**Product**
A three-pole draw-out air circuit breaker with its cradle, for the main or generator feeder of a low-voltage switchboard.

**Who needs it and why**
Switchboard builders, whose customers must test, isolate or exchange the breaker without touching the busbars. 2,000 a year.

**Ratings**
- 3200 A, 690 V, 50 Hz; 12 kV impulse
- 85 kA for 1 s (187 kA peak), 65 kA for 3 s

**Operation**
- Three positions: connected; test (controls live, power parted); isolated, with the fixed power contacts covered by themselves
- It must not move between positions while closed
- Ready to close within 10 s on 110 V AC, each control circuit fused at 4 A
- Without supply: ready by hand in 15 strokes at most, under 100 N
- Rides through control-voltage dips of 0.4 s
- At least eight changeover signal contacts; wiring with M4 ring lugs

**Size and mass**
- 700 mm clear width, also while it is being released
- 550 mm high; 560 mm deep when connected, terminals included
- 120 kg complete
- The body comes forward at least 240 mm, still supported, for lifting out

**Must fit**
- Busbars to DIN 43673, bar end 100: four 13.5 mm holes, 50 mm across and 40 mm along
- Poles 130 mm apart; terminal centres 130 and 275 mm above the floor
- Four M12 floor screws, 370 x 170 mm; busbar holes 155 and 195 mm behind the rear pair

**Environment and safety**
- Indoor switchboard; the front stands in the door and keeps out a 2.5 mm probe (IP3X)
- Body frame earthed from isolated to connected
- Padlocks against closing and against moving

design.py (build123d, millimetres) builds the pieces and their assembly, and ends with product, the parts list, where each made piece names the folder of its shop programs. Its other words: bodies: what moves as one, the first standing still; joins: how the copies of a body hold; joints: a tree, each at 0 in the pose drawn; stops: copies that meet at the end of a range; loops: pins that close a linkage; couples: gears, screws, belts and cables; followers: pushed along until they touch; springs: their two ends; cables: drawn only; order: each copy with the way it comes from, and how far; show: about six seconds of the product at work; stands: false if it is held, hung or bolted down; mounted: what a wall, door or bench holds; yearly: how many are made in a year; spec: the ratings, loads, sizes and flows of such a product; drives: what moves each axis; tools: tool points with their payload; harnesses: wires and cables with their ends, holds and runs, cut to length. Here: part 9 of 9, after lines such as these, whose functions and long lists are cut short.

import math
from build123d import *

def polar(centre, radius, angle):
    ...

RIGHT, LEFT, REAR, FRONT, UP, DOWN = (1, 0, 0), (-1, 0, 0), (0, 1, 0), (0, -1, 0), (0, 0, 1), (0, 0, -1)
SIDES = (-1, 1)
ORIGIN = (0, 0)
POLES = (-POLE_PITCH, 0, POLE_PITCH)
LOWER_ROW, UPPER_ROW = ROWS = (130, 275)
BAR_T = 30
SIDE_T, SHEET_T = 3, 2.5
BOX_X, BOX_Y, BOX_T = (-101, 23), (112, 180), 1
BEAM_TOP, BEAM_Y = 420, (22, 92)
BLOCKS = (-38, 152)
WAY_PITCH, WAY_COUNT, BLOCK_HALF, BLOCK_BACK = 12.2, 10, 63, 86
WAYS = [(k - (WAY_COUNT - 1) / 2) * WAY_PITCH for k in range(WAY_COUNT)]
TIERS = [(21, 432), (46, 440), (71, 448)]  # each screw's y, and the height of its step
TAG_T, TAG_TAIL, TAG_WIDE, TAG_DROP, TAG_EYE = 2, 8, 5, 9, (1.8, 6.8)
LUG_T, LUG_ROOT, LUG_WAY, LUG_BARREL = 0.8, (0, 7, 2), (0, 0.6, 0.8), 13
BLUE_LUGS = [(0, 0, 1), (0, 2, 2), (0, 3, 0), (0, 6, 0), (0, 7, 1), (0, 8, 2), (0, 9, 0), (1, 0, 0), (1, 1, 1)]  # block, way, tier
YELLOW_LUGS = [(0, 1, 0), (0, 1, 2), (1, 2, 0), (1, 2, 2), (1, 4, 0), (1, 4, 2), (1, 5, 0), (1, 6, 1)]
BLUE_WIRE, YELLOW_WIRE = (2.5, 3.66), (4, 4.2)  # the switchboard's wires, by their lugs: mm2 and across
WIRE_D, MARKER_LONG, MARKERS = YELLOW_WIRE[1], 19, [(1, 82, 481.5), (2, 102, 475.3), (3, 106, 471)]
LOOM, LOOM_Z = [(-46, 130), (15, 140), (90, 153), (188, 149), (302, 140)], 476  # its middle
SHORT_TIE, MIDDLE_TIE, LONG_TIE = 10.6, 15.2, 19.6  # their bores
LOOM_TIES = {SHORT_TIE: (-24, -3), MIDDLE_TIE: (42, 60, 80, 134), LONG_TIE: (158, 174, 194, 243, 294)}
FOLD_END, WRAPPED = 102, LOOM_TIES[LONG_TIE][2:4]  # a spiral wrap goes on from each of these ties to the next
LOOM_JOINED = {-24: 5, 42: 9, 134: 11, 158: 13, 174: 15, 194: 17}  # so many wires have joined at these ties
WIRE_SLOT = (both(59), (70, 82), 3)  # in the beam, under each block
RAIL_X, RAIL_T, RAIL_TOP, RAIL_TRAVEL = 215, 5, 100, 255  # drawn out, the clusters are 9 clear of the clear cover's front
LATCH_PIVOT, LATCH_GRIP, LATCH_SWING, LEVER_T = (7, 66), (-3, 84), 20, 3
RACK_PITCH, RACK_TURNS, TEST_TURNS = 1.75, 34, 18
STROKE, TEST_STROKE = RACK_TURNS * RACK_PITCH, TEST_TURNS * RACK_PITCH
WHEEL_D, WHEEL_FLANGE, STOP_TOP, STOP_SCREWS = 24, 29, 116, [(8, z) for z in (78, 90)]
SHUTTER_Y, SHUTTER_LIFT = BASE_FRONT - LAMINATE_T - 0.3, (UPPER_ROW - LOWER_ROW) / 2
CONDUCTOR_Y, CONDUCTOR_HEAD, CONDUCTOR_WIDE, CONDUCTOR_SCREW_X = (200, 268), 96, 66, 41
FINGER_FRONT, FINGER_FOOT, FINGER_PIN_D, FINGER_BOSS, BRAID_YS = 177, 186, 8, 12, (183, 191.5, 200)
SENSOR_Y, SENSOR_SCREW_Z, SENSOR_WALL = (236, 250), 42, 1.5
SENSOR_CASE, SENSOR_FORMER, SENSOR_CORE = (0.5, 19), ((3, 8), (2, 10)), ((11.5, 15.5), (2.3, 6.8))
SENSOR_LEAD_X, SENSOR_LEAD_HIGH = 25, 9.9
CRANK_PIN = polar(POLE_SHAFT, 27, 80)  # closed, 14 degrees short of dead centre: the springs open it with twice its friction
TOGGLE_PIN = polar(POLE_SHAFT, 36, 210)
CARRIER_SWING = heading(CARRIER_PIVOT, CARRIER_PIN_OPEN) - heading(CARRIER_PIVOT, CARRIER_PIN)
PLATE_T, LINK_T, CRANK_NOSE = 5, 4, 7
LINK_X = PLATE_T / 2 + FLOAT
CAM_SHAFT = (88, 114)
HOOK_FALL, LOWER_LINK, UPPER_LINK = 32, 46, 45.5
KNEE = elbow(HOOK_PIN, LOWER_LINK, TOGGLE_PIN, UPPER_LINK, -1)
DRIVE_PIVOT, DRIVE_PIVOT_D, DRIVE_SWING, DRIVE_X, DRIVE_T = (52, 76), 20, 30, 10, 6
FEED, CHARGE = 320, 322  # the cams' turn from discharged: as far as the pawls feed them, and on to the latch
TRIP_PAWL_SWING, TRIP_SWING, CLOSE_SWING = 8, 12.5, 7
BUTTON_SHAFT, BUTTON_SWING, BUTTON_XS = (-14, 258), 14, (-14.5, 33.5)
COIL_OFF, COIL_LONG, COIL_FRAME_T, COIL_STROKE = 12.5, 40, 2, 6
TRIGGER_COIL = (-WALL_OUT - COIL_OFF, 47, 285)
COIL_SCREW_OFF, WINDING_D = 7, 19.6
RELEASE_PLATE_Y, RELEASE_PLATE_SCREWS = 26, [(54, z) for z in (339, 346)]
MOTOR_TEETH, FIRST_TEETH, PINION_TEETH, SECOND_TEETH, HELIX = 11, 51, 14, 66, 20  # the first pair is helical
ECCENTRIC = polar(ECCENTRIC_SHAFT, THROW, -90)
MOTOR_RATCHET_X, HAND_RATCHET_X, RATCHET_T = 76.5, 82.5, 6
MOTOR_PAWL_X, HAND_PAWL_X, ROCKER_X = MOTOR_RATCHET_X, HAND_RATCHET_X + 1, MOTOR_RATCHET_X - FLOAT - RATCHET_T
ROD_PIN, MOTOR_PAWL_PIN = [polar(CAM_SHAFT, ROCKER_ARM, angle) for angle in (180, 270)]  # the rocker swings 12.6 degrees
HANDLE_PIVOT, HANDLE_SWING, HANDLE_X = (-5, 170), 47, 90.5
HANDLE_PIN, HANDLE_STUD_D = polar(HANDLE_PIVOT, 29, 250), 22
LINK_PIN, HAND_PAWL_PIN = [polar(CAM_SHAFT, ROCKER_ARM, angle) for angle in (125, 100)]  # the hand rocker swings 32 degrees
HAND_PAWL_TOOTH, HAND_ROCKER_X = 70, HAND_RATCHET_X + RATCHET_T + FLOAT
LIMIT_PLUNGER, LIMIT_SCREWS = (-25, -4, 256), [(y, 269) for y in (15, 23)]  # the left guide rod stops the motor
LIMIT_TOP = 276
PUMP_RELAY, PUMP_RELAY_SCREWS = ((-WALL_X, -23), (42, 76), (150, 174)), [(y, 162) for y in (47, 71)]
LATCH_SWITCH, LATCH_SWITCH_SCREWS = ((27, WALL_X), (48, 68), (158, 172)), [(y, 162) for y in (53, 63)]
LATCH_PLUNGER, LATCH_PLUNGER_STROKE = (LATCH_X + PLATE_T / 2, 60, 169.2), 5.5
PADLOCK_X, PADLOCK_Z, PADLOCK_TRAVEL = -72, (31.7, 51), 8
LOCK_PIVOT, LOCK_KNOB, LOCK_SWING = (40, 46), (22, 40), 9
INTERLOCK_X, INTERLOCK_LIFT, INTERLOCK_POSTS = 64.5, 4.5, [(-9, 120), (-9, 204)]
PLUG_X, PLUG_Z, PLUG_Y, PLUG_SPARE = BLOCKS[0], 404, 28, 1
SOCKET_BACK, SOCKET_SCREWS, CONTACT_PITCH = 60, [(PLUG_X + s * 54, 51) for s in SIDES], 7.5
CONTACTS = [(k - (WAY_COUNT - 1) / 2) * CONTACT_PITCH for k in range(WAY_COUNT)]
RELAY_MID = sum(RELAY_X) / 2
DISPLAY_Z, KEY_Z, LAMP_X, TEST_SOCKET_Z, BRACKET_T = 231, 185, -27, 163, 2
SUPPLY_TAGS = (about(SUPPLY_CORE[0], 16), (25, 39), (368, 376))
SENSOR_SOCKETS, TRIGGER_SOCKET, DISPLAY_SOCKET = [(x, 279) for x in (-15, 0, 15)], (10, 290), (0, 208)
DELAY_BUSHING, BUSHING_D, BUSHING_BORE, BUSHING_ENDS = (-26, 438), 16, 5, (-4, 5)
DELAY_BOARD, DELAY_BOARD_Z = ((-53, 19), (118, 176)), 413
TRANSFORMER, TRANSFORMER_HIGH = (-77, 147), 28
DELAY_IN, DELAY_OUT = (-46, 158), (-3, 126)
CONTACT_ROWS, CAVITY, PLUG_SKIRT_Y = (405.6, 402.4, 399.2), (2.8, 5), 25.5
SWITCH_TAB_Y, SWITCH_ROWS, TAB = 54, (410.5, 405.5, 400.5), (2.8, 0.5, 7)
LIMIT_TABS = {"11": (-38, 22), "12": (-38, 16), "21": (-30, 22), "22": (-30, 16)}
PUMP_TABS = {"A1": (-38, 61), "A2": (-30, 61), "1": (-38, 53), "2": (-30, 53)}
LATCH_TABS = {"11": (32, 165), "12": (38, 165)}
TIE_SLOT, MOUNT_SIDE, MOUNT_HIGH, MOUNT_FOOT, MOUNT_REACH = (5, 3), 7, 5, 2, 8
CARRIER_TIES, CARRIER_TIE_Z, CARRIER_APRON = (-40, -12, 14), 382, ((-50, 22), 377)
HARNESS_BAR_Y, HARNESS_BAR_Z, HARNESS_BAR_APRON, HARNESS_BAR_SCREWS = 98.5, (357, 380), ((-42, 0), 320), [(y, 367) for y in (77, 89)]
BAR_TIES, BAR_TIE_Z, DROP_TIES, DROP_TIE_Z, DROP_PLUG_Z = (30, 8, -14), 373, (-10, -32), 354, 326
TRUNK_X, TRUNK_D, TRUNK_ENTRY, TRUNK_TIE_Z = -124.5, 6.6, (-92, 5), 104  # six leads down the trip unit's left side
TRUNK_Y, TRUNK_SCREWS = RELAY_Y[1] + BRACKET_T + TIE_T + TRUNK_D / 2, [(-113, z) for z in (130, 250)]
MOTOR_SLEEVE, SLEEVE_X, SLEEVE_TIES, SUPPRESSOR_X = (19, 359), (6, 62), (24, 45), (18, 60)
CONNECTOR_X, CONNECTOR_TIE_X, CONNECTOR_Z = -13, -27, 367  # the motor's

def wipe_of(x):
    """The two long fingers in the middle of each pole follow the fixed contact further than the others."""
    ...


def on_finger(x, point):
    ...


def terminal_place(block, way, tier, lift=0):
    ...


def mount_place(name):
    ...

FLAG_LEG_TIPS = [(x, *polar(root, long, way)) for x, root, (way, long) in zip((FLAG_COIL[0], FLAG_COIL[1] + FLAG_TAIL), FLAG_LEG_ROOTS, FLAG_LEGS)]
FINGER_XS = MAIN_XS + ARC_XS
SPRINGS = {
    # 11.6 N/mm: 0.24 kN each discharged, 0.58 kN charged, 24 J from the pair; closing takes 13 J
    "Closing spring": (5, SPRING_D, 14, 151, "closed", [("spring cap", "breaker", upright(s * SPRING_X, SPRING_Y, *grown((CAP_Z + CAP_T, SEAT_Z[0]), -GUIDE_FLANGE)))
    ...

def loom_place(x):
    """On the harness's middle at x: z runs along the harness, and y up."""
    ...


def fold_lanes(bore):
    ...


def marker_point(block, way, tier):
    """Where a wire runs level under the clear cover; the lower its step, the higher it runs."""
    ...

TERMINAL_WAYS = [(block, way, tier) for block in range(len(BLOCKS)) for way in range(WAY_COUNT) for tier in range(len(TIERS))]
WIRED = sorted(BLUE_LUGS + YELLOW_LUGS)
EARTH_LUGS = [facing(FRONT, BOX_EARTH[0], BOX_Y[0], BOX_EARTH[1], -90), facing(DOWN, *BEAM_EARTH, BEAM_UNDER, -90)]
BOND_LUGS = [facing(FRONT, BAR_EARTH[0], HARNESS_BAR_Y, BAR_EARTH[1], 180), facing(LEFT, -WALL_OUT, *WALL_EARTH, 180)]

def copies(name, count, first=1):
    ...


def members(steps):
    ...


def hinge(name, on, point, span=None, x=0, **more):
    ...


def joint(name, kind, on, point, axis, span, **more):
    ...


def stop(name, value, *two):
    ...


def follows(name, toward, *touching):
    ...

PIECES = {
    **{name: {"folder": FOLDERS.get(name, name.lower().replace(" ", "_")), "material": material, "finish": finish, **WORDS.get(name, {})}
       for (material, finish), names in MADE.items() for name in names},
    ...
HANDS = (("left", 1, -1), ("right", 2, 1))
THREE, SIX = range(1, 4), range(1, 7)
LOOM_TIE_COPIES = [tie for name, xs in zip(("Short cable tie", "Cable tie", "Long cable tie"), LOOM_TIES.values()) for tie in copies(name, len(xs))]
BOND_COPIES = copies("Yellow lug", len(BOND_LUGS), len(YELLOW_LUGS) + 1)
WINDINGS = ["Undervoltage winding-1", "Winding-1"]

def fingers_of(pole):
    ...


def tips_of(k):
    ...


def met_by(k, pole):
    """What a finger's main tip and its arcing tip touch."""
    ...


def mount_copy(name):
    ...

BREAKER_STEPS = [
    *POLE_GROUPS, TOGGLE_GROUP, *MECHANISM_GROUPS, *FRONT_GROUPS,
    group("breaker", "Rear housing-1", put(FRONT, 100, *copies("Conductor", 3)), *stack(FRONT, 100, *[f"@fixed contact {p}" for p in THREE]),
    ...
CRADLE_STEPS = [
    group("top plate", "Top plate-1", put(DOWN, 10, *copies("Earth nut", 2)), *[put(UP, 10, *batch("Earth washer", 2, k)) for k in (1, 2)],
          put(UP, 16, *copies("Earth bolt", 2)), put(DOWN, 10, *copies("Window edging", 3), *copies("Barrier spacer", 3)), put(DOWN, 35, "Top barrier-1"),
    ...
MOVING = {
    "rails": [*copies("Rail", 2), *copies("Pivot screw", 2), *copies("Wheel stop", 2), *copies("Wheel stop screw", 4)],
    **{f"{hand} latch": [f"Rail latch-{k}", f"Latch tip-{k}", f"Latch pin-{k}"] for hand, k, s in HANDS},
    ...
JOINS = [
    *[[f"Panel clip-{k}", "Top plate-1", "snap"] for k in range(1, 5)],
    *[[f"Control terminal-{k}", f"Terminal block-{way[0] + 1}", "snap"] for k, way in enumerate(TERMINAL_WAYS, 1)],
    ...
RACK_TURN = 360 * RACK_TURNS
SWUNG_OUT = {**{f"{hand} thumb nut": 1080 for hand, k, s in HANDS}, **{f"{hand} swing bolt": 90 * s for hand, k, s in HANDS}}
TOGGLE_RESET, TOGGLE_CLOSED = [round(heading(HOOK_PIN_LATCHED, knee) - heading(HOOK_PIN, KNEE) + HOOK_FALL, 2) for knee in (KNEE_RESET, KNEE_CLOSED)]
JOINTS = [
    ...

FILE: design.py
    hinge("motor rod", "eccentric", ECCENTRIC, x=MOTOR_PAWL_X + 2.5),
    hinge("rocker", "breaker", CAM_SHAFT, x=ROCKER_X + 3),
    hinge("motor pawl", "rocker", MOTOR_PAWL_PIN, (-4, 14), MOTOR_PAWL_X + 2.5),
    joint("limit switch", "slide", "breaker", LIMIT_PLUNGER, UP, (0, 3)),
    joint("latch switch", "slide", "breaker", LATCH_PLUNGER, DOWN, (0, LATCH_PLUNGER_STROKE)),
    joint("interlock", "slide", "breaker", (INTERLOCK_X + LEVER_T / 2, *INTERLOCK_POSTS[0]), UP, (0, INTERLOCK_LIFT)),
    hinge("handle", "breaker", HANDLE_PIVOT, (0, HANDLE_SWING), HANDLE_X + 2.5),
    hinge("hand link", "handle", HANDLE_PIN, x=HAND_PAWL_X + 2.5),
    hinge("hand rocker", "breaker", CAM_SHAFT, x=HAND_ROCKER_X + 3),
    hinge("hand pawl", "hand rocker", HAND_PAWL_PIN, (-4, 14), HAND_PAWL_X + 2.5),
    hinge("holding pawl", "breaker", DRIVE_PIVOT, (-2, 10), HAND_RATCHET_X),
]


def braids(k, x):
    """Three of 30 mm2, 8 across, from each finger to the lower conductor, welded at both ends: 3.6 A/mm2."""
    down = (0, *polar(ORIGIN, 1, CARRIER_SWING - wipe_of(x) - 90))
    ends = [*[((x, CONDUCTOR_Y[0], LOWER_ROW + z), REAR) for z in (-9, 5)], ((x, CONDUCTOR_Y[0] + 9, LOWER_ROW + BAR_T / 2), DOWN)]
    return [{"d": 8, "finish": "copper", "through": [[f"finger {k}", (x, *on_finger(x, (y, FINGER_FOOT))), down], ["breaker", end, way]]}
            for y, (end, way) in zip(BRAID_YS, ends)]


THIN, LIGHT, CONTROL = "AWG22", "0.5 mm2", "0.75 mm2"
# The left block: each net's way and step, its wire in the breaker, and its amperes
CONTROLS = {
    "EARTH": (0, 1, f"{THIN} green", 0.01),
    "MOTOR_L": (1, 0, f"{CONTROL} grey", 1.8), "MOTOR_N": (1, 2, f"{CONTROL} grey", 1.8),
    "SUPPLY_N": (2, 2, f"{CONTROL} grey", 0.06), "SUPPLY_L": (3, 0, f"{CONTROL} grey", 0.06),
    "QUIET": (4, 0, f"{CONTROL} yellow", 1), "COMMON": (4, 1, f"{CONTROL} red", 1), "TRIPPED": (4, 2, f"{CONTROL} orange", 1),
    "CLOSE_L": (6, 0, f"{CONTROL} white", 2), "CLOSE_N": (9, 0, f"{CONTROL} white", 2),
    "STORE": (7, 1, f"{CONTROL} red", 0.33), "COIL": (8, 2, f"{CONTROL} blue", 0.33),
}
# These two come to the socket from the delay box; the terminals of their ways take the watched voltage to that box
DELAYED, WATCH_AMPS, AUXILIARY_AMPS = {"STORE": "WATCH_L", "COIL": "WATCH_N"}, 0.03, 3
# The plug's harness ends in three connectors, each with another number of pins
INLINE = {"trip": ["SUPPLY_L", "SUPPLY_N", "EARTH", "QUIET", "COMMON", "TRIPPED"], "mechanism": ["MOTOR_L", "MOTOR_N", "CLOSE_L", "CLOSE_N"],
          "release": ["STORE", "COIL"]}
PIN = {net: f"{name}.{k}" for name, nets in INLINE.items() for k, net in enumerate(nets, 1)}
JUMPER_LONG, JUMPER_MORE = ((70, 65, 60), (61, 54, 52)), 5  # by block and step; the outer ways take more
PLUG_TAILS = {0: (0, 50), 1: (0, 44), 2: (0, 39), 3: (1, 58), 4: (1, 48), 6: (1, 42), 7: (2, 50), 8: (2, 43), 9: (2, 42)}  # a column's tie, and its length


def end(on, by, at, out, **more):
    return {"on": on, "by": by, "at": tuple(at), "out": tuple(out), **more}


def pins_end(on, by, pins, out, **more):
    return end(on, by, sum(map(Vector, pins.values()), Vector()) / len(pins), out, pins=pins, **more)


def lug_end(on, lug, place):
    mouth = place * Pos(Vector(LUG_ROOT) + Vector(LUG_WAY) * LUG_BARREL)
    return end(on, "ring M4", mouth.position, (mouth * Pos(LUG_WAY)).position - mouth.position, drawn=lug)


def tie(on, at, along, **more):
    return {"tie": on, "at": tuple(at), "along": along, **more}


def on_mount(name, bundle, along, **more):
    return tie(mount_copy(name), (mount_place(name) * Pos(0, 0, MOUNT_HIGH + bundle / 2)).position, along, **more)


def fork(at, along):
    return {"at": tuple(at), "along": tuple(along)}


def wire(net, start, finish):
    return [net, start, finish, *CONTROLS[net][2:]]


def terminal_copy(*way):
    return f"Control terminal-{TERMINAL_WAYS.index(way) + 1}"


def terminal_net(block, way, tier):
    """An auxiliary contact has its common in front, its make contact behind that, and its break contact on the middle step one way on."""
    if block:
        return f"AUX{(way - (tier == 1)) % WAY_COUNT + 1}_{('COM', 'NC', 'NO')[tier]}", AUXILIARY_AMPS
    net = next(net for net, place in CONTROLS.items() if place[:2] == (way, tier))
    return (DELAYED[net], WATCH_AMPS) if net in DELAYED else (net, CONTROLS[net][3])


def tail(block, way, tier):
    """The eye in a terminal's tail."""
    x, (y, top), name = BLOCKS[block] + WAYS[way], TIERS[tier], terminal_copy(block, way, tier)
    if y + TAG_TAIL > WIRE_SLOT[1][0]:
        return end(name, "solder", (x, y + TAG_TAIL + TAG_T / 2, top - TAG_DROP), DOWN)
    return end(name, "solder", (x, y + TAG_TAIL + TAG_T, top - TAG_EYE[1]), REAR)


def contact(block, way, tier):
    """On the back of the socket under the left block, or of the auxiliary switch under the right one."""
    x = BLOCKS[block] + CONTACTS[way]
    if block:
        return end("Auxiliary switch-1", "spade 2.8", (x, SWITCH_TAB_Y, SWITCH_ROWS[tier]), REAR, row=RIGHT, after="Switch screw-1")
    return end("Control socket-1", "ferrule", (x, SOCKET_BACK - CAVITY[1], CONTACT_ROWS[tier]), REAR, after="Socket screw-1")


def jumper(block, way, tier):
    """From a terminal back over the beam, down through its slot, and forward."""
    (x, _, z), (far, _, low), drop = tail(block, way, tier)["at"], contact(block, way, tier)["at"], 72.7 + 3.3 * tier
    over = [[(x, 50, z), ((x + far) / 2, drop - 4, z - 1)], [(x, drop - 6, z)], []][tier]
    long = JUMPER_LONG[block][tier] + JUMPER_MORE * (abs(x - far) > 10)
    return [f"t{way}{tier}", long, *over, ((x + 2 * far) / 3, drop, BEAM_TOP - SHEET_T / 2), (far, drop - 2, low + 2), f"c{way}{tier}"]


def block_harness(name, block, ways):
    return {"name": name, "after": terminal_copy(block, 0, 0),
            "ends": {f"{letter}{way}{tier}": kind(block, way, tier) for way, tier in ways for letter, kind in (("t", tail), ("c", contact))},
            "runs": [jumper(block, *way) for way in ways],
            "wires": [[net, f"t{way}{tier}.1", f"c{way}{tier}.1", f"{CONTROL} grey", amps] for way, tier in ways for net, amps in [terminal_net(block, way, tier)]]}


def plug_column(way):
    pins = {str(tier + 1): (PLUG_X + CONTACTS[way], PLUG_SKIRT_Y + CAVITY[1], CONTACT_ROWS[tier]) for other, tier, *_ in CONTROLS.values() if other == way}
    return pins_end("Control plug-1", "ferrule", pins, FRONT)


def bar_pair(name, mates, sense):
    """One half of a pair of connectors that lies on the harness bar."""
    by, x, off, z, out, row = {"trip": ("Mini-Fit 2x3", -48, 5, BAR_TIE_Z, RIGHT, UP), "release": ("Mini-Fit 2", DROP_TIES[0], 3, DROP_PLUG_Z, UP, RIGHT),
                               "mechanism": ("Mini-Fit 2x2", DROP_TIES[1], 5, DROP_PLUG_Z, UP, RIGHT)}[name]
    return end("Harness bar-1", by, (x, HARNESS_BAR_Y - off, z), Vector(out) * sense, row=row, mates=f"{mates}.{name}", after="@bridge")


def box_pair(mates, out):
    return end("Delay box-1", "Mini-Fit 2x2", (DELAY_BUSHING[0] - 36, BOX_Y[0] - 7, DELAY_BUSHING[1]), out, row=UP, mates=f"{mates}.box", after="@beam")


def motor_pair(mates, out):
    return end("Release plate-1", "Micro-Fit 2", (CONNECTOR_X, RELEASE_PLATE_Y - 2.4, CONNECTOR_Z), out, row=UP, mates=f"{mates}.motor", after="Release plate-1")


def on_loom(x, lane=ORIGIN):
    place = loom_place(x)
    return fork(place.from_local_coords(lane), place.z_dir)


def easy(start, finish, *points):
    """The length of an easy curve from one hold to the next."""
    return round(Spline(start["at"], *points, finish["at"], tangents=(start["along"], finish["along"])).length, 1)


def folded_back(marker, joins):
    """The first wire is longer than it need be: it goes along the loom inside the ties, comes back, and only then joins it."""
    out, back = [[on_loom(x + s * 3.5, fold_lanes(bore)[k])["at"] for bore in (SHORT_TIE, MIDDLE_TIE) for x in LOOM_TIES[bore] if x < FOLD_END for s in SIDES]
                 for k in (0, 1)]
    right = [(FOLD_END, 164, 474), (129, 169, 468), (129, 169, 492), (FOLD_END, 162, 484)]
    left = [(-42, 144, 490), (-62, 145, 491), (-62, 127, 477)]
    return {"via": [marker, 0, (-91, 128, 475), (-46, 139, 475), *out, *right, *back[::-1], *left, joins], "dressed": True}


def switchboard_loom():
    """From the lugs through the markers into the loom. It goes on to the switchboard, whose fitter ties it to the cubicle."""
    lugs = {way: f"{colour} lug-{k}" for colour, ways in (("Blue", BLUE_LUGS), ("Yellow", YELLOW_LUGS)) for k, way in enumerate(ways, 1)}
    ties, last = sum(LOOM_TIES.values(), ()), on_loom(LOOM[-1][0])
    holds = {f"tie{x}": {**on_loom(x), "by": copy, "after": copy} for x, copy in zip(ties, LOOM_TIE_COPIES)}
    runs = [[name, easy(holds[name], holds.get(to, last)), to] for name, to in zip(holds, [*holds, "cut"][1:])]
    runs = [{"via": run, "cover": "white spiral"} if x in WRAPPED else run for x, run in zip(ties, runs)]
    ends = {"cut": {"by": "open", "at": last["at"], "out": tuple(-Vector(last["along"])),
                    "pins": {str(k): on_loom(LOOM[-1][0], polar(ORIGIN, 2 * math.sqrt(k - 0.5), 137.5 * k))["at"] for k in range(1, len(WIRED) + 1)}}}
    wires = []
    for k, way in enumerate(WIRED, 1):
        lug, marker, joins = f"lug{k}", f"marker{k}", next(x for x, count in LOOM_JOINED.items() if k <= count)
        ends[lug] = lug_end(terminal_copy(*way), lugs[way], terminal_place(*way, TAG_T))
        holds[marker] = {**fork(marker_point(*way), REAR), "by": f"Wire marker-{k}", "after": f"Wire marker-{k}"}
        runs.append([lug, easy(fork(ends[lug]["at"], LUG_WAY), holds[marker]), marker])
        clear = fork(marker_point(*way) + (0, MARKER_LONG / 2), REAR)
        past = [on_loom(x, (-bore / 2 - 6, 0))["at"] for bore, xs in LOOM_TIES.items() for x in xs if clear["at"][0] + 6 < x < joins]
        runs.append([marker, easy(clear, on_loom(joins), *past) + MARKER_LONG / 2 + 1, clear["at"], *past, f"tie{joins}"] if k > 1 else folded_back(marker, f"tie{joins}"))
        net, amps = terminal_net(*way)
        wires.append([net, f"{lug}.1", f"cut.{k}", f"{(BLUE_WIRE if way in BLUE_LUGS else YELLOW_WIRE)[0]} mm2 grey", amps])
    return {"name": "Switchboard", "after": "Control screw-1", "ends": ends, "holds": holds, "runs": runs, "wires": wires}


# Windings get their leads before they are varnished, and a sensor's cable is soldered to its two windings and cast in with them.
# Wires to the terminals are soldered while the block's underside is open
HARNESSES = [
    # In the cradle
    switchboard_loom(),
    block_harness("Left block", 0, [place[:2] for net, place in CONTROLS.items() if net not in DELAYED]),
    block_harness("Right block", 1, [way[1:] for way in TERMINAL_WAYS if way[0]]),
    {"name": "Undervoltage", "after": terminal_copy(0, 0, 0),
     "ends": {"box": box_pair("Delay box", LEFT), **{name: kind(0, *CONTROLS[net][:2]) for net, watch in DELAYED.items() for name, kind in ((watch, tail), (net, contact))}},
     "holds": {"beam": on_mount("beam", 5.6, RIGHT, after="Socket screw-1")},
     "runs": [["box", 82, (-88, 98, 425), (-70, 90, 410), "beam"], ["beam", 50, (-22, 80, 405), "STORE"], ["beam", 58, (-17, 83, 403), "COIL"],
              ["beam", 80, (-14, 83, 410), (-8, 76, 419), (-7.5, 70, 433), "WATCH_L"], ["beam", 80, (-8, 86, 409), (4, 79.3, 419), "WATCH_N"]],
     "wires": [*[[net, f"{net}.1", f"box.{k}", f"{CONTROL} grey", WATCH_AMPS] for k, net in enumerate(DELAYED.values(), 1)],
               *[wire(net, f"box.{k}", f"{net}.1") for k, net in enumerate(DELAYED, 3)]]},
    {"name": "Delay box", "after": "Board screw-1",
     "ends": {"box": box_pair("Undervoltage", RIGHT), "out": {"board": "Delay board-1", "ref": "J2"},
              "primary": end("Transformer-1", "lead", (-56.5, 137, 436), RIGHT, row=REAR, pitch=3)},
     "holds": {"bushing": {"by": "Cable bushing-1", "at": (DELAY_BUSHING[0], BOX_Y[0], DELAY_BUSHING[1]), "along": REAR, "after": "Cable bushing-1"}},
     "runs": [["box", 37, (-33, 99, 438), "bushing"], ["bushing", 55, (-30, 132, 437), "primary"], ["bushing", 48, (-22, 125, 443), (-8, 127, 445), "out"]],
     "wires": [*[[net, f"box.{k}", f"primary.{k}", f"{LIGHT} grey", WATCH_AMPS] for k, net in enumerate(DELAYED.values(), 1)],
               ["STORE", "box.3", "out.2", f"{LIGHT} red", 0.33], ["COIL", "box.4", "out.1", f"{LIGHT} blue", 0.33]]},
    {"name": "Delay supply", "after": "Board screw-1",
     "ends": {"secondary": end("Transformer-1", "lead", (-63, DELAY_IN[1], DELAY_BOARD_Z + TRANSFORMER_HIGH), UP, row=REAR, pitch=3),
              "in": {"board": "Delay board-1", "ref": "J1"}},
     "runs": [["secondary", 47, (-54, 158, 451), (-46, 158, 440), "in"]],
     "wires": [[f"AC{k}", f"secondary.{k}", f"in.{k}", f"{THIN} orange", 0.1] for k in (1, 2)]},
    {"name": "Box bond", "after": "@beam",
     "ends": {"box": lug_end("Earth lug screw-1", "Earth lug-1", EARTH_LUGS[0]), "beam": lug_end("Earth lug screw-2", "Earth lug-2", EARTH_LUGS[1])},
     "runs": [["box", 95, (55, 96, 429), (76, 96, 415), (68, 88, 400), "beam"]],
     "wires": [["PE", "box.1", "beam.1", "1.5 mm2 green-yellow", 0]]},

    # In the breaker. The plug slides 32.5 on its pins: its wires cross to the harness bar in a level U over the motor
    {"name": "Control plug", "after": "Plate screw-7",
     "ends": {**{f"c{way}": plug_column(way) for way in PLUG_TAILS},
              **{name: bar_pair(name, mates, 1) for name, mates in zip(INLINE, ("Trip unit", "Mechanism", "Release"))}},
     "holds": {**{f"carrier{k}": tie("Plug carrier-1", (x, PLUG_Y - BRACKET_T - d / 2, CARRIER_TIE_Z), RIGHT) for k, (x, d) in enumerate(zip(CARRIER_TIES, (5.2, 8.2, 9.5)))},
               **{f"bar{k}": tie("Harness bar-1", (x, HARNESS_BAR_Y - d / 2, BAR_TIE_Z), RIGHT) for k, (x, d) in enumerate(zip(BAR_TIES, (9.5, 9.5, 8.6)))},
               **{f"drop{k}": tie("Harness bar-1", (x, HARNESS_BAR_Y - d / 2, DROP_TIE_Z), UP) for k, (x, d) in enumerate(zip(DROP_TIES, (4.7, 5.6)))}},
     "runs": [*[[f"c{way}", long, (PLUG_X + CONTACTS[way] + 1, 17, 398), (CARRIER_TIES[k] - 12, 19, 385), f"carrier{k}"] for way, (k, long) in PLUG_TAILS.items()],
              ["carrier0", 28.2, "carrier1", 26.1, "carrier2", 125, (45, 30, 378), (60, 57, 375), (50, 86, 373), "bar0", 22, "bar1", 22, "bar2", 23, "trip"],
              ["bar1", 30, (-5, 94, 367), "drop0", 17, "release"], ["bar2", 30, (-27, 93, 367), "drop1", 17.3, "mechanism"]],
     "wires": [wire(net, f"c{way}.{tier + 1}", PIN[net]) for net, (way, tier, *_) in CONTROLS.items()]},
    {"name": "Bridge bond", "after": "Earth lug screw-4",
     "ends": {"bar": lug_end("Earth lug screw-3", BOND_COPIES[0], BOND_LUGS[0]), "wall": lug_end("Earth lug screw-4", BOND_COPIES[1], BOND_LUGS[1])},
     "runs": [["bar", 87, (-95, 78, 337), (-80, 90, 308), "wall"]],
     "wires": [["PE", "bar.1", "wall.1", "6 mm2 green-yellow", 0]]},
    {"name": "Release", "after": "@bearing 2",
     "ends": {"release": bar_pair("release", "Control plug", -1), "coil": end("Undervoltage winding-1", "lead", (-27, 56.2, 325), (0.35, 0.94, 0), row=UP, pitch=3)},
     "runs": [["release", 67, (-13, 87, 300), (-19, 74, 312), "coil"]],
     "wires": [wire(net, PIN[net], f"coil.{k}") for k, net in enumerate(INLINE["release"], 1)]},
    {"name": "Mechanism", "after": "@bearing 2",
     "ends": {"mechanism": bar_pair("mechanism", "Control plug", -1), "motor": motor_pair("Motor", LEFT),
              "limit": pins_end("Limit switch-1", "spade 2.8", {pin: (*point, LIMIT_TOP) for pin, point in LIMIT_TABS.items()}, UP),
              "pump": pins_end("Anti-pump relay-1", "spade 2.8", {pin: (*point, PUMP_RELAY[2][1]) for pin, point in PUMP_TABS.items()}, UP),
              "latch": pins_end("Latch switch-1", "spade 2.8", {pin: (x, LATCH_SWITCH[1][1], z) for pin, (x, z) in LATCH_TABS.items()}, REAR),
              "coil": end("Winding-1", "lead", (30.5, 69.8, 256), REAR, row=UP, pitch=3)},
     "holds": {"fork": fork((-32, 91, 298), UP), "post": on_mount("post", 5.6, UP), "side": on_mount("pump", 5.6, UP), "wall": on_mount("limit", 4.7, REAR),
               "left": tie("Wall pillar-3", (-12, 85.8, 281), RIGHT), "right": tie("Wall pillar-3", (14, 85.8, 281), RIGHT),
               "over": on_mount("over shaft", 5.3, UP), "under": on_mount("under shaft", 5.3, UP),
               "ear": tie("Release plate-1", (CONNECTOR_TIE_X, RELEASE_PLATE_Y - 2.4, CONNECTOR_Z), RIGHT, after="Release plate-1")},
     "runs": [["mechanism", 17.4, "fork", 18.4, "post", 68, (-35, 75, 252), "side", 37, "pump"],
              ["fork", 32, "wall", 52, (-39, 46, 299), (-37, 26, 299), "limit"],
              ["fork", 30, "left", 26, "right", 70, (33, 93, 270), "over"], {"via": ["over", 44, "under"], "cover": "sleeve"}, ["under", 44, (35, 99, 168), "latch"],
              ["right", 47, (29, 87, 272), (30.5, 82, 259), "coil"],
              ["limit", 90, (-36, 31.5, 312), (-38, 31.5, 350), (-37, 25, 364), "ear", 6, "motor"]],
     "wires": [wire("MOTOR_L", PIN["MOTOR_L"], "latch.11"), ["LATCHED_L", "latch.12", "limit.11", f"{CONTROL} grey", 1.8], wire("MOTOR_N", PIN["MOTOR_N"], "limit.21"),
               ["RUN_L", "limit.12", "motor.1", f"{CONTROL} grey", 1.8], ["RUN_N", "limit.22", "motor.2", f"{CONTROL} grey", 1.8],
               wire("CLOSE_L", PIN["CLOSE_L"], "pump.A1"), wire("CLOSE_N", PIN["CLOSE_N"], "pump.A2"),
               *[[f"PULSE{k}", f"pump.{k}", f"coil.{k}", f"{CONTROL} yellow", 2] for k in (1, 2)]]},
    {"name": "Motor", "after": "Motor frame-1",
     "ends": {"motor": motor_pair("Mechanism", RIGHT), "suppressor": end("Motor suppressor-1", "lead", (SUPPRESSOR_X[0], 33, MOTOR_SLEEVE[1]), LEFT, row=REAR, pitch=3),
              "chokes": end("Motor sleeve-1", "lead", (SLEEVE_X[0], *MOTOR_SLEEVE), LEFT, row=REAR, pitch=3),
              "plate": end("Motor brush plate-1", "lead", (11.8, 10, 308), FRONT, row=UP, pitch=3),
              "feed": end("Motor brush plate-1", "lead", (12.6, 12, 313), RIGHT), "field_in": end("Motor coil-1", "lead", (28, 14.6, 306), (-0.5, -0.87, 0)),
              "field_out": end("Motor coil-1", "lead", (28, 14.6, 334), (-0.5, -0.87, 0)), "brush": end("Motor brush-2", "lead", (16, 13, 324), UP)},
     "runs": [["motor", 28, (6, 28, 366), "suppressor"], ["chokes", 80, (-4, 14, 353), (-5, 8, 335), (-3, 4, 314), (6, 1, 308), "plate"],
              ["feed", 21, (21, 9, 309), "field_in"], ["field_out", 24, (22, 9, 335), "brush"]],
     "wires": [*[[net, f"motor.{k}", f"suppressor.{k}", f"{CONTROL} black", 1.8] for k, net in enumerate(("RUN_L", "RUN_N"), 1)],
               *[[net, f"chokes.{k}", f"plate.{k}", f"{CONTROL} black", 1.8] for k, net in enumerate(("CHOKED_L", "CHOKED_N"), 1)],
               ["CHOKED_L", "feed.1", "field_in.1", f"{THIN} red", 1.8], ["FIELD", "field_out.1", "brush.1", f"{THIN} blue", 1.8]]},
    {"name": "Trip unit", "after": "Board screw-7",
     "ends": {"trip": bar_pair("trip", "Control plug", -1),
              "primary": end("Supply transformer tags-1", "solder", (-90, SUPPLY_TAGS[1][1], 372), REAR, row=RIGHT, pitch=5, after="Transformer nut-1"),
              "secondary": end("Supply transformer tags-1", "solder", (SUPPLY_TAGS[0][1], 31, 372), RIGHT, row=REAR, pitch=5, after="Transformer nut-1"),
              "supply": {"board": "Trip board-1", "ref": "J4"}, "alarm": {"board": "Trip board-1", "ref": "J9"}},
     "holds": {"fork": fork((-75, 66, 370), REAR), "top": on_mount("trunk", 5.8, UP, after="Trunk clip-1"),
               **{f"clip{k}": {"by": f"Trunk clip-{k}", "at": (TRUNK_X, TRUNK_Y, z), "along": UP, "after": "Trunk clip-1"} for k, (_, z) in enumerate(TRUNK_SCREWS, 1)},
               "foot": tie("Relay bracket-1", (TRUNK_ENTRY[0], 7, TRUNK_TIE_Z), UP, after="Trunk clip-1")},
     "runs": [["trip", 38, "fork", 32, "primary"], ["fork", 85, (-55, 48, 366), (-50, 28, 364), "top"], ["secondary", 44, (-66, 26, 364), "top"],
              {"via": ["top", 136, (-72, 19, 319), (-105, 17, 316), (-123, 16, 298), "clip2", 120, "clip1", 85, (-123, 14, 100), (-108, 10, 86), "foot"],
               "cover": "white sleeve"},
              ["foot", 50, (-90, 5, 125), "supply"], ["foot", 46, (-96, 7, 120), (-99, 7.5, 136), "alarm"]],
     "wires": [wire("SUPPLY_L", PIN["SUPPLY_L"], "primary.1"), wire("SUPPLY_N", PIN["SUPPLY_N"], "primary.2"), wire("EARTH", PIN["EARTH"], "supply.3"),
               *[[f"AC{k}", f"secondary.{k}", f"supply.{k}", f"{THIN} blue", 0.4] for k in (1, 2)],
               *[wire(net, PIN[net], f"alarm.{k}") for k, net in enumerate(("QUIET", "COMMON", "TRIPPED"), 1)]]},
    {"name": "Trigger", "after": "@trip unit",
     "ends": {"coil": end("Trigger winding-1", "lead", (TRIGGER_COIL[0] - WINDING_D / 2, TRIGGER_COIL[1], 308), LEFT, row=UP, pitch=2.5),
              "board": {"board": "Trip board-1", "ref": "J5"}},
     "runs": [{"via": ["coil", 75, (-84, 42, 304), (-78, 20, 294), "board"], "cover": "twisted"}],
     "wires": [["STORE", "coil.1", "board.1", f"{THIN} red", 0.41], ["FIRE", "coil.2", "board.2", f"{THIN} black", 0.41]]},
    {"name": "Sensors", "after": "@trip unit",
     "ends": {**{f"s{p}": end(f"Sensor case-{p}", "lead", (pole + SENSOR_LEAD_X, SENSOR_Y[1] - SENSOR_LEAD_HIGH, LOWER_ROW - BAR_T / 2 - SENSOR_CASE[1]), DOWN)
                 for p, pole in zip(THREE, POLES)},
              **{f"j{p}": {"board": "Trip board-1", "ref": f"J{p}", "keyed": "by a band in the pole's colour"} for p in THREE}},
     "holds": {"m1": on_mount("pole 1", 4.2, UP), "m2": on_mount("pole 2", 8.4, RIGHT), "m3": on_mount("pole 3", 4.2, RIGHT), "fork": fork((-90, 195, 46), REAR),
               "tray": on_mount("tray", 8.7, REAR), "low": on_mount("low sensor", 8.7, UP), "high": on_mount("high sensor", 8.7, UP)},
     "runs": [["s3", 86, (148, 239, 77), "m3", 130.5, "m2", 85, (-76, 234, 58), (-86, 218, 46), "fork"],
              ["s2", 86, (18, 241, 78), "m2"], ["s1", 29.2, "m1", 59, (-102, 226, 48), "fork"],
              ["fork", 112, "tray", 135, (-87, 52, 68), (-85, 30, 115), "low", 72, "high"],
              *[["high", 115, (RELAY_MID + x / 2, 42, 255), (RELAY_MID + x, 34, 277), (RELAY_MID + x, 12, 279), f"j{p}"] for p, (x, _) in zip(THREE, SENSOR_SOCKETS)]],
     "cables": [{"kind": "2x2x0.25 twisted-pair cable", "d": 4.2, "from": f"s{p}", "to": f"j{p}",
                 "cores": [[f"COIL{p}", "1", "1", "white", 0.001], ["REF", "2", "2", "brown", 0.001], [f"CT{p}A", "3", "3", "green", 0.4], [f"CT{p}B", "4", "4", "yellow", 0.4]]}
                for p in THREE]},
    {"name": "Display", "after": "Display-1",
     "ends": {"display": end("Display-1", "lead", (RELAY_MID, -29, 250), (0, 0.3, -0.95), row=RIGHT), "board": {"board": "Trip board-1", "ref": "J6"}},
     "runs": [["display", 65, (RELAY_MID, -26, 215), (RELAY_MID, -24, 198), "board"]],
     "cables": [{"kind": "FFC 8-way 1.0 pitch", "from": "display", "to": "board", "amps": 0.03}]},
]


product = {
    "name": "Draw-out air circuit breaker, three poles, 3200 A",
    "yearly": 2000,
    "pieces": PIECES,
    "bodies": {"cradle": [], "breaker": [name for name in members(BREAKER_STEPS) if not any(name in body for body in MOVING.values())], **MOVING},
    "joins": JOINS,
    "joints": JOINTS,
    "stops": [
        stop("rails", 0, "Rail-1", "Rail stud-1"), stop("rails", RAIL_TRAVEL, "Rail-1", "Rail stud-2"),
        stop("breaker", 0, "Wheel-2", "Rail-1"), stop("breaker", STROKE, "Wheel-1", "Wheel stop-1"),
        stop("plug", -PLUG_SPARE, "Plug carrier-1", "Plug pin-1"), stop("plug", TEST_STROKE, "Plug carrier-1", "Plug clip-1"),
        stop("shutter", SHUTTER_LIFT, "Shutter-1", "Shutter guide-1"),
        *[stop(f"{hand} latch", 0, f"Rail latch-{k}", f"Rail spacer-{2 * k - 1}") for hand, k, s in HANDS],
        *[stop("interlock", lift, "Interlock slide-1", "Pivot screw-5") for lift in (0, INTERLOCK_LIFT)],
        *[stop("padlock slide", out, "Padlock slide-1", "Pivot screw-8") for out in (0, PADLOCK_TRAVEL)],
        stop("drive lever", 0, "Drive lever-1", "Cam shaft-1"),
        stop("off button", 0, "Off button-1", "Spring seat-1"), stop("on button", 0, "On button-1", "Spring seat-1"),
        stop("pole shaft", 0, "End lever-1", "Damper plunger-1"),
        *[stop(f"{hand} damper", 0, f"Damper plunger-{k}", f"Damper-{k}") for hand, k, s in HANDS],
        stop("handle", 0, "Handle lever-1", "Handle stop-1"), stop("handle", HANDLE_SWING, "Handle lever-1", "Handle stop-1"),
        stop("undervoltage", 0, "Rod clip-1", "Coil frame-1"), stop("undervoltage", COIL_STROKE, "Plunger-1", "Core-1"),
        stop("trigger", 0, "Trigger plunger-1", "Trigger core-1"), stop("trigger", COIL_STROKE, "Trigger nut-1", "Trigger frame-1"),
        stop("closing coil", 0, "Rod clip-2", "Coil frame-2"), stop("closing coil", COIL_STROKE, "Plunger-2", "Core-2"),
    ],
    "loops": [{"between": ["upper link", "pole shaft"], "at": (0, *TOGGLE_PIN), "axis": RIGHT},
              {"between": ["twin link", "toggle"], "at": (LINK_X + LINK_T / 2, *KNEE), "axis": RIGHT},
              {"between": ["motor rod", "rocker"], "at": (MOTOR_PAWL_X + PLATE_T / 2, *ROD_PIN), "axis": RIGHT},
              {"between": ["hand link", "hand rocker"], "at": (HAND_PAWL_X + PLATE_T / 2, *LINK_PIN), "axis": RIGHT},
              *[{"between": [f"pole link {p}", "pole shaft"], "at": (POLES[p - 1], *CRANK_PIN), "axis": RIGHT} for p in THREE]],
    "couples": [
        {"follows": "breaker", "drive": "racking screw", "ratio": RACK_PITCH / 360, "between": ["Racking nut-1", "Racking screw-1"]},
        {"follows": "lay shaft", "drive": "eccentric", "ratio": -SECOND_TEETH / PINION_TEETH, "between": ["Pinion shaft-1", "Second wheel-1"]},
        {"follows": "motor", "drive": "lay shaft", "ratio": -FIRST_TEETH / MOTOR_TEETH, "between": ["Motor rotor-1", "First wheel-1"]},
    ],
    "followers": [
        *[follows(f"{hand} shutter lever", -1, f"Shutter lever-{k}", f"Shutter stud-{k}") for hand, k, s in HANDS],
        *[follows(f"{hand} damper", 1, f"Damper plunger-{k}", f"End lever-{k}") for hand, k, s in HANDS],
        follows("shutter", 1, "Shutter-1", "Shutter lever-1"),
        follows("pointer", 1, "Position pointer-1", "Floor stud-1"),
        follows("plug", 1, "Control plug-1", "Control socket-1"),
        follows("switch rod", -1, "Switch rod-1", "Switch pin-1"),
        follows("drive lever", 1, "Cam roller-1", "Cam-1"),
        follows("spring cap", -1, "Spring cap-1", "Cap roller-1"),
        follows("spring flag", 1, "Spring flag-1", "Guide rod-2"),
        follows("contact flag", -1, "Contact flag-1", "Centre crank-1"),
        follows("closing latch", 1, "Closing latch-1", "On button-1", "Closing rod-1", "Stop roller-1"),
        follows("trip shaft", 1, "Trip pin-2", "Undervoltage rod-1"),
        follows("closed catch", -1, "Closed catch-1", "Shaft peg-1", "Latch pin-3"),
        follows("tripped catch", -1, "Tripped catch-1", "Latch pin-3"),
        follows("motor pawl", -1, "Motor pawl-1", "Motor ratchet-1"),
        follows("limit switch", -1, "Limit plunger-1", "Guide rod-1"),
        follows("interlock", -1, "Interlock slide-1", "Lock lever-1"),
        follows("position lever", -1, "Position lever-1", "Lock lever-1"),
        follows("latch switch", -1, "Latch plunger-1", "Closing latch-1"),
        follows("reset lever", 1, "Reset lever-1", "Pole crank-5"),
        follows("hand pawl", -1, "Hand pawl-1", "Hand ratchet-1"),
        follows("holding pawl", -1, "Holding pawl-1", "Hand ratchet-1", "Motor ratchet-1"),
        *[follows(f"finger {k}", -1, *two) for p in THREE for k in fingers_of(p) for two in zip(tips_of(k), met_by(k, p))],
    ],
    "springs": [{"copy": f"{name}-{k}", "from": [first, ends[0]], "to": [second, ends[1]]}
                for name, spring in SPRINGS.items() for k, (first, second, ends) in enumerate(spring[-1], 1)]
               + [{"copy": "Flag spring-1", "from": ["breaker", FLAG_LEG_TIPS[0]], "to": ["spring flag", FLAG_LEG_TIPS[1]]}],
    "drives": [{"joint": "eccentric", "by": ["Motor frame-1", "Motor rotor-1"], "rated": 3.5, "peak": 8, "speed": 1640, "brake": False},
               *[{"joint": name, "by": [WINDINGS[k - 1], f"Plunger-{k}"], "rated": 12, "peak": 12, "speed": 200, "brake": False}
                 for name, k in (("undervoltage", 1), ("closing coil", 2))]],
    # Main circuit, 690 V 3200 A a pole: upper terminal, cluster, conductor, tips, ten fingers, their braids, lower conductor, cluster, terminal.
    # The bars carry 1.1 to 2.4 A/mm2, a cluster's sixteen fingers 2.9, and each contact finger 320 A; the least section, 900 mm2, bears 65 kA for 3 s.
    # The braids are bare, and are welded into the poles; they are no part of a harness.
    # The controls are fed by the switchboard, which fuses each circuit at 4 A at most, through its loom, the left block, the socket and the plug:
    # - MOTOR, 110 V AC 1.8 A: the latch switch, which keeps the motor off while the ON button is held, both poles of the limit switch,
    #   which opens at full charge, and the motor's connector.
    # - CLOSE, 110 V AC 2 A: the anti-pump relay, which gives the closing coil one pulse of 0.1 s however long the command stands.
    # - WATCH, 110 V AC 30 mA: the delay box's transformer, and at 36 V the delay board, which gives the undervoltage coil 4.6 A to draw in
    #   and 0.33 A to hold, and keeps that up for 0.5 s after the voltage fails. A stop button in this line opens the breaker.
    # - SUPPLY, 110 V AC 20 mA (60 at most): the trip unit's transformer; its 15 V go down the trunk, with an earth, to the trip board's fuse and bridge,
    #   and keep the store at 24 V. The sensors' transformers feed that store as well, so that the breaker trips without a control voltage.
    # - QUIET, COMMON and TRIPPED, in the trunk: the changeover contact of the trip board's alarm relay, 250 V 1 A, to the left block's fifth way.
    # The trip board reads the three sensors (125 mV at 3200 A), works the display (3.3 V) and fires the trigger (24 V 0.41 A for 15 ms).
    # Each board has its own nets AC1, AC2 and STORE. The right block serves the auxiliary switch's ten changeover contacts, 250 V 3 A.
    # Earth: two bolts on the top plate, the cradle, the earth spring, the blade, the mechanism and the tray; green-yellow bonds go on to
    # the harness bar with the plug bridge, and to the delay box.
    "harnesses": HARNESSES,
    "cables": [braid for k, x in enumerate(FINGER_XS, 1) for braid in braids(k, x)],
    "order": BREAKER_STEPS + CRADLE_STEPS,
    "show": [
        {"move": {"handle": HANDLE_SWING, "cams": -30}, "seconds": 0.5},
        {"move": {"handle": 0}, "seconds": 0.3},
        {"move": {"eccentric": 29 * 360, "cams": -CHARGE}, "seconds": 0.8, "steady": True},
        {"move": {"hook": -HOOK_FALL, "pole shaft": 0}, "seconds": 0.15},
        {"move": {"trip pawl": TRIP_PAWL_SWING}, "seconds": 0.1},
        {"move": {"undervoltage": COIL_STROKE, "button flap": -90}, "seconds": 0.3},
        {"move": {"on button": BUTTON_SWING, "closing coil": COIL_STROKE}, "seconds": 0.2},
        {"move": {"hook": -HOOK_FALL, "toggle": TOGGLE_CLOSED, "counter": 40}, "seconds": 0.2},
        {"move": {"cams": -360}, "seconds": 0.1},
        {"move": {"on button": 0, "closing coil": 0, "undervoltage": 0, "trigger": COIL_STROKE}, "seconds": 0.3},
        {"move": {"off button": BUTTON_SWING, "trip pawl": 0, "trigger": 0}, "seconds": 0.2},
        {"move": {"hook": 0, "toggle": 0, "counter": 0, "off button": 0}, "seconds": 0.2},
        {"move": {"button flap": 0, **{f"{hand} thumb nut": 1080 for hand, k, s in HANDS}}, "seconds": 0.3},
        {"move": {**SWUNG_OUT, "lock lever": LOCK_SWING}, "seconds": 0.4},
        {"move": {"racking screw": RACK_TURN, **{f"wheel {k}": round(math.degrees(2 * STROKE / WHEEL_D)) for k in range(1, 5)}}, "seconds": 1},
        {"move": {"left latch": LATCH_SWING, "right latch": LATCH_SWING}, "seconds": 0.2},
        {"move": {"rails": RAIL_TRAVEL}, "seconds": 1.2},
    ],
    "stands": False,
    "mounted": ["Left side plate-1", "Right side plate-1"],
    "spec": {"volts": 690, "amps": 3200, "hz": 50, "ka": 85, "bil_kv": 12, "watts_lost": 700, "cooling": "AN", "ip": "IP30", "grams": 107000,
             "mates": [[name, "bar end 100"] for name in copies("Terminal", 6)],
             "swap": {"pull": FRONT, "grip": "Right cheek-1", "release": "racking screw", "live": False, "tools": True}},
}
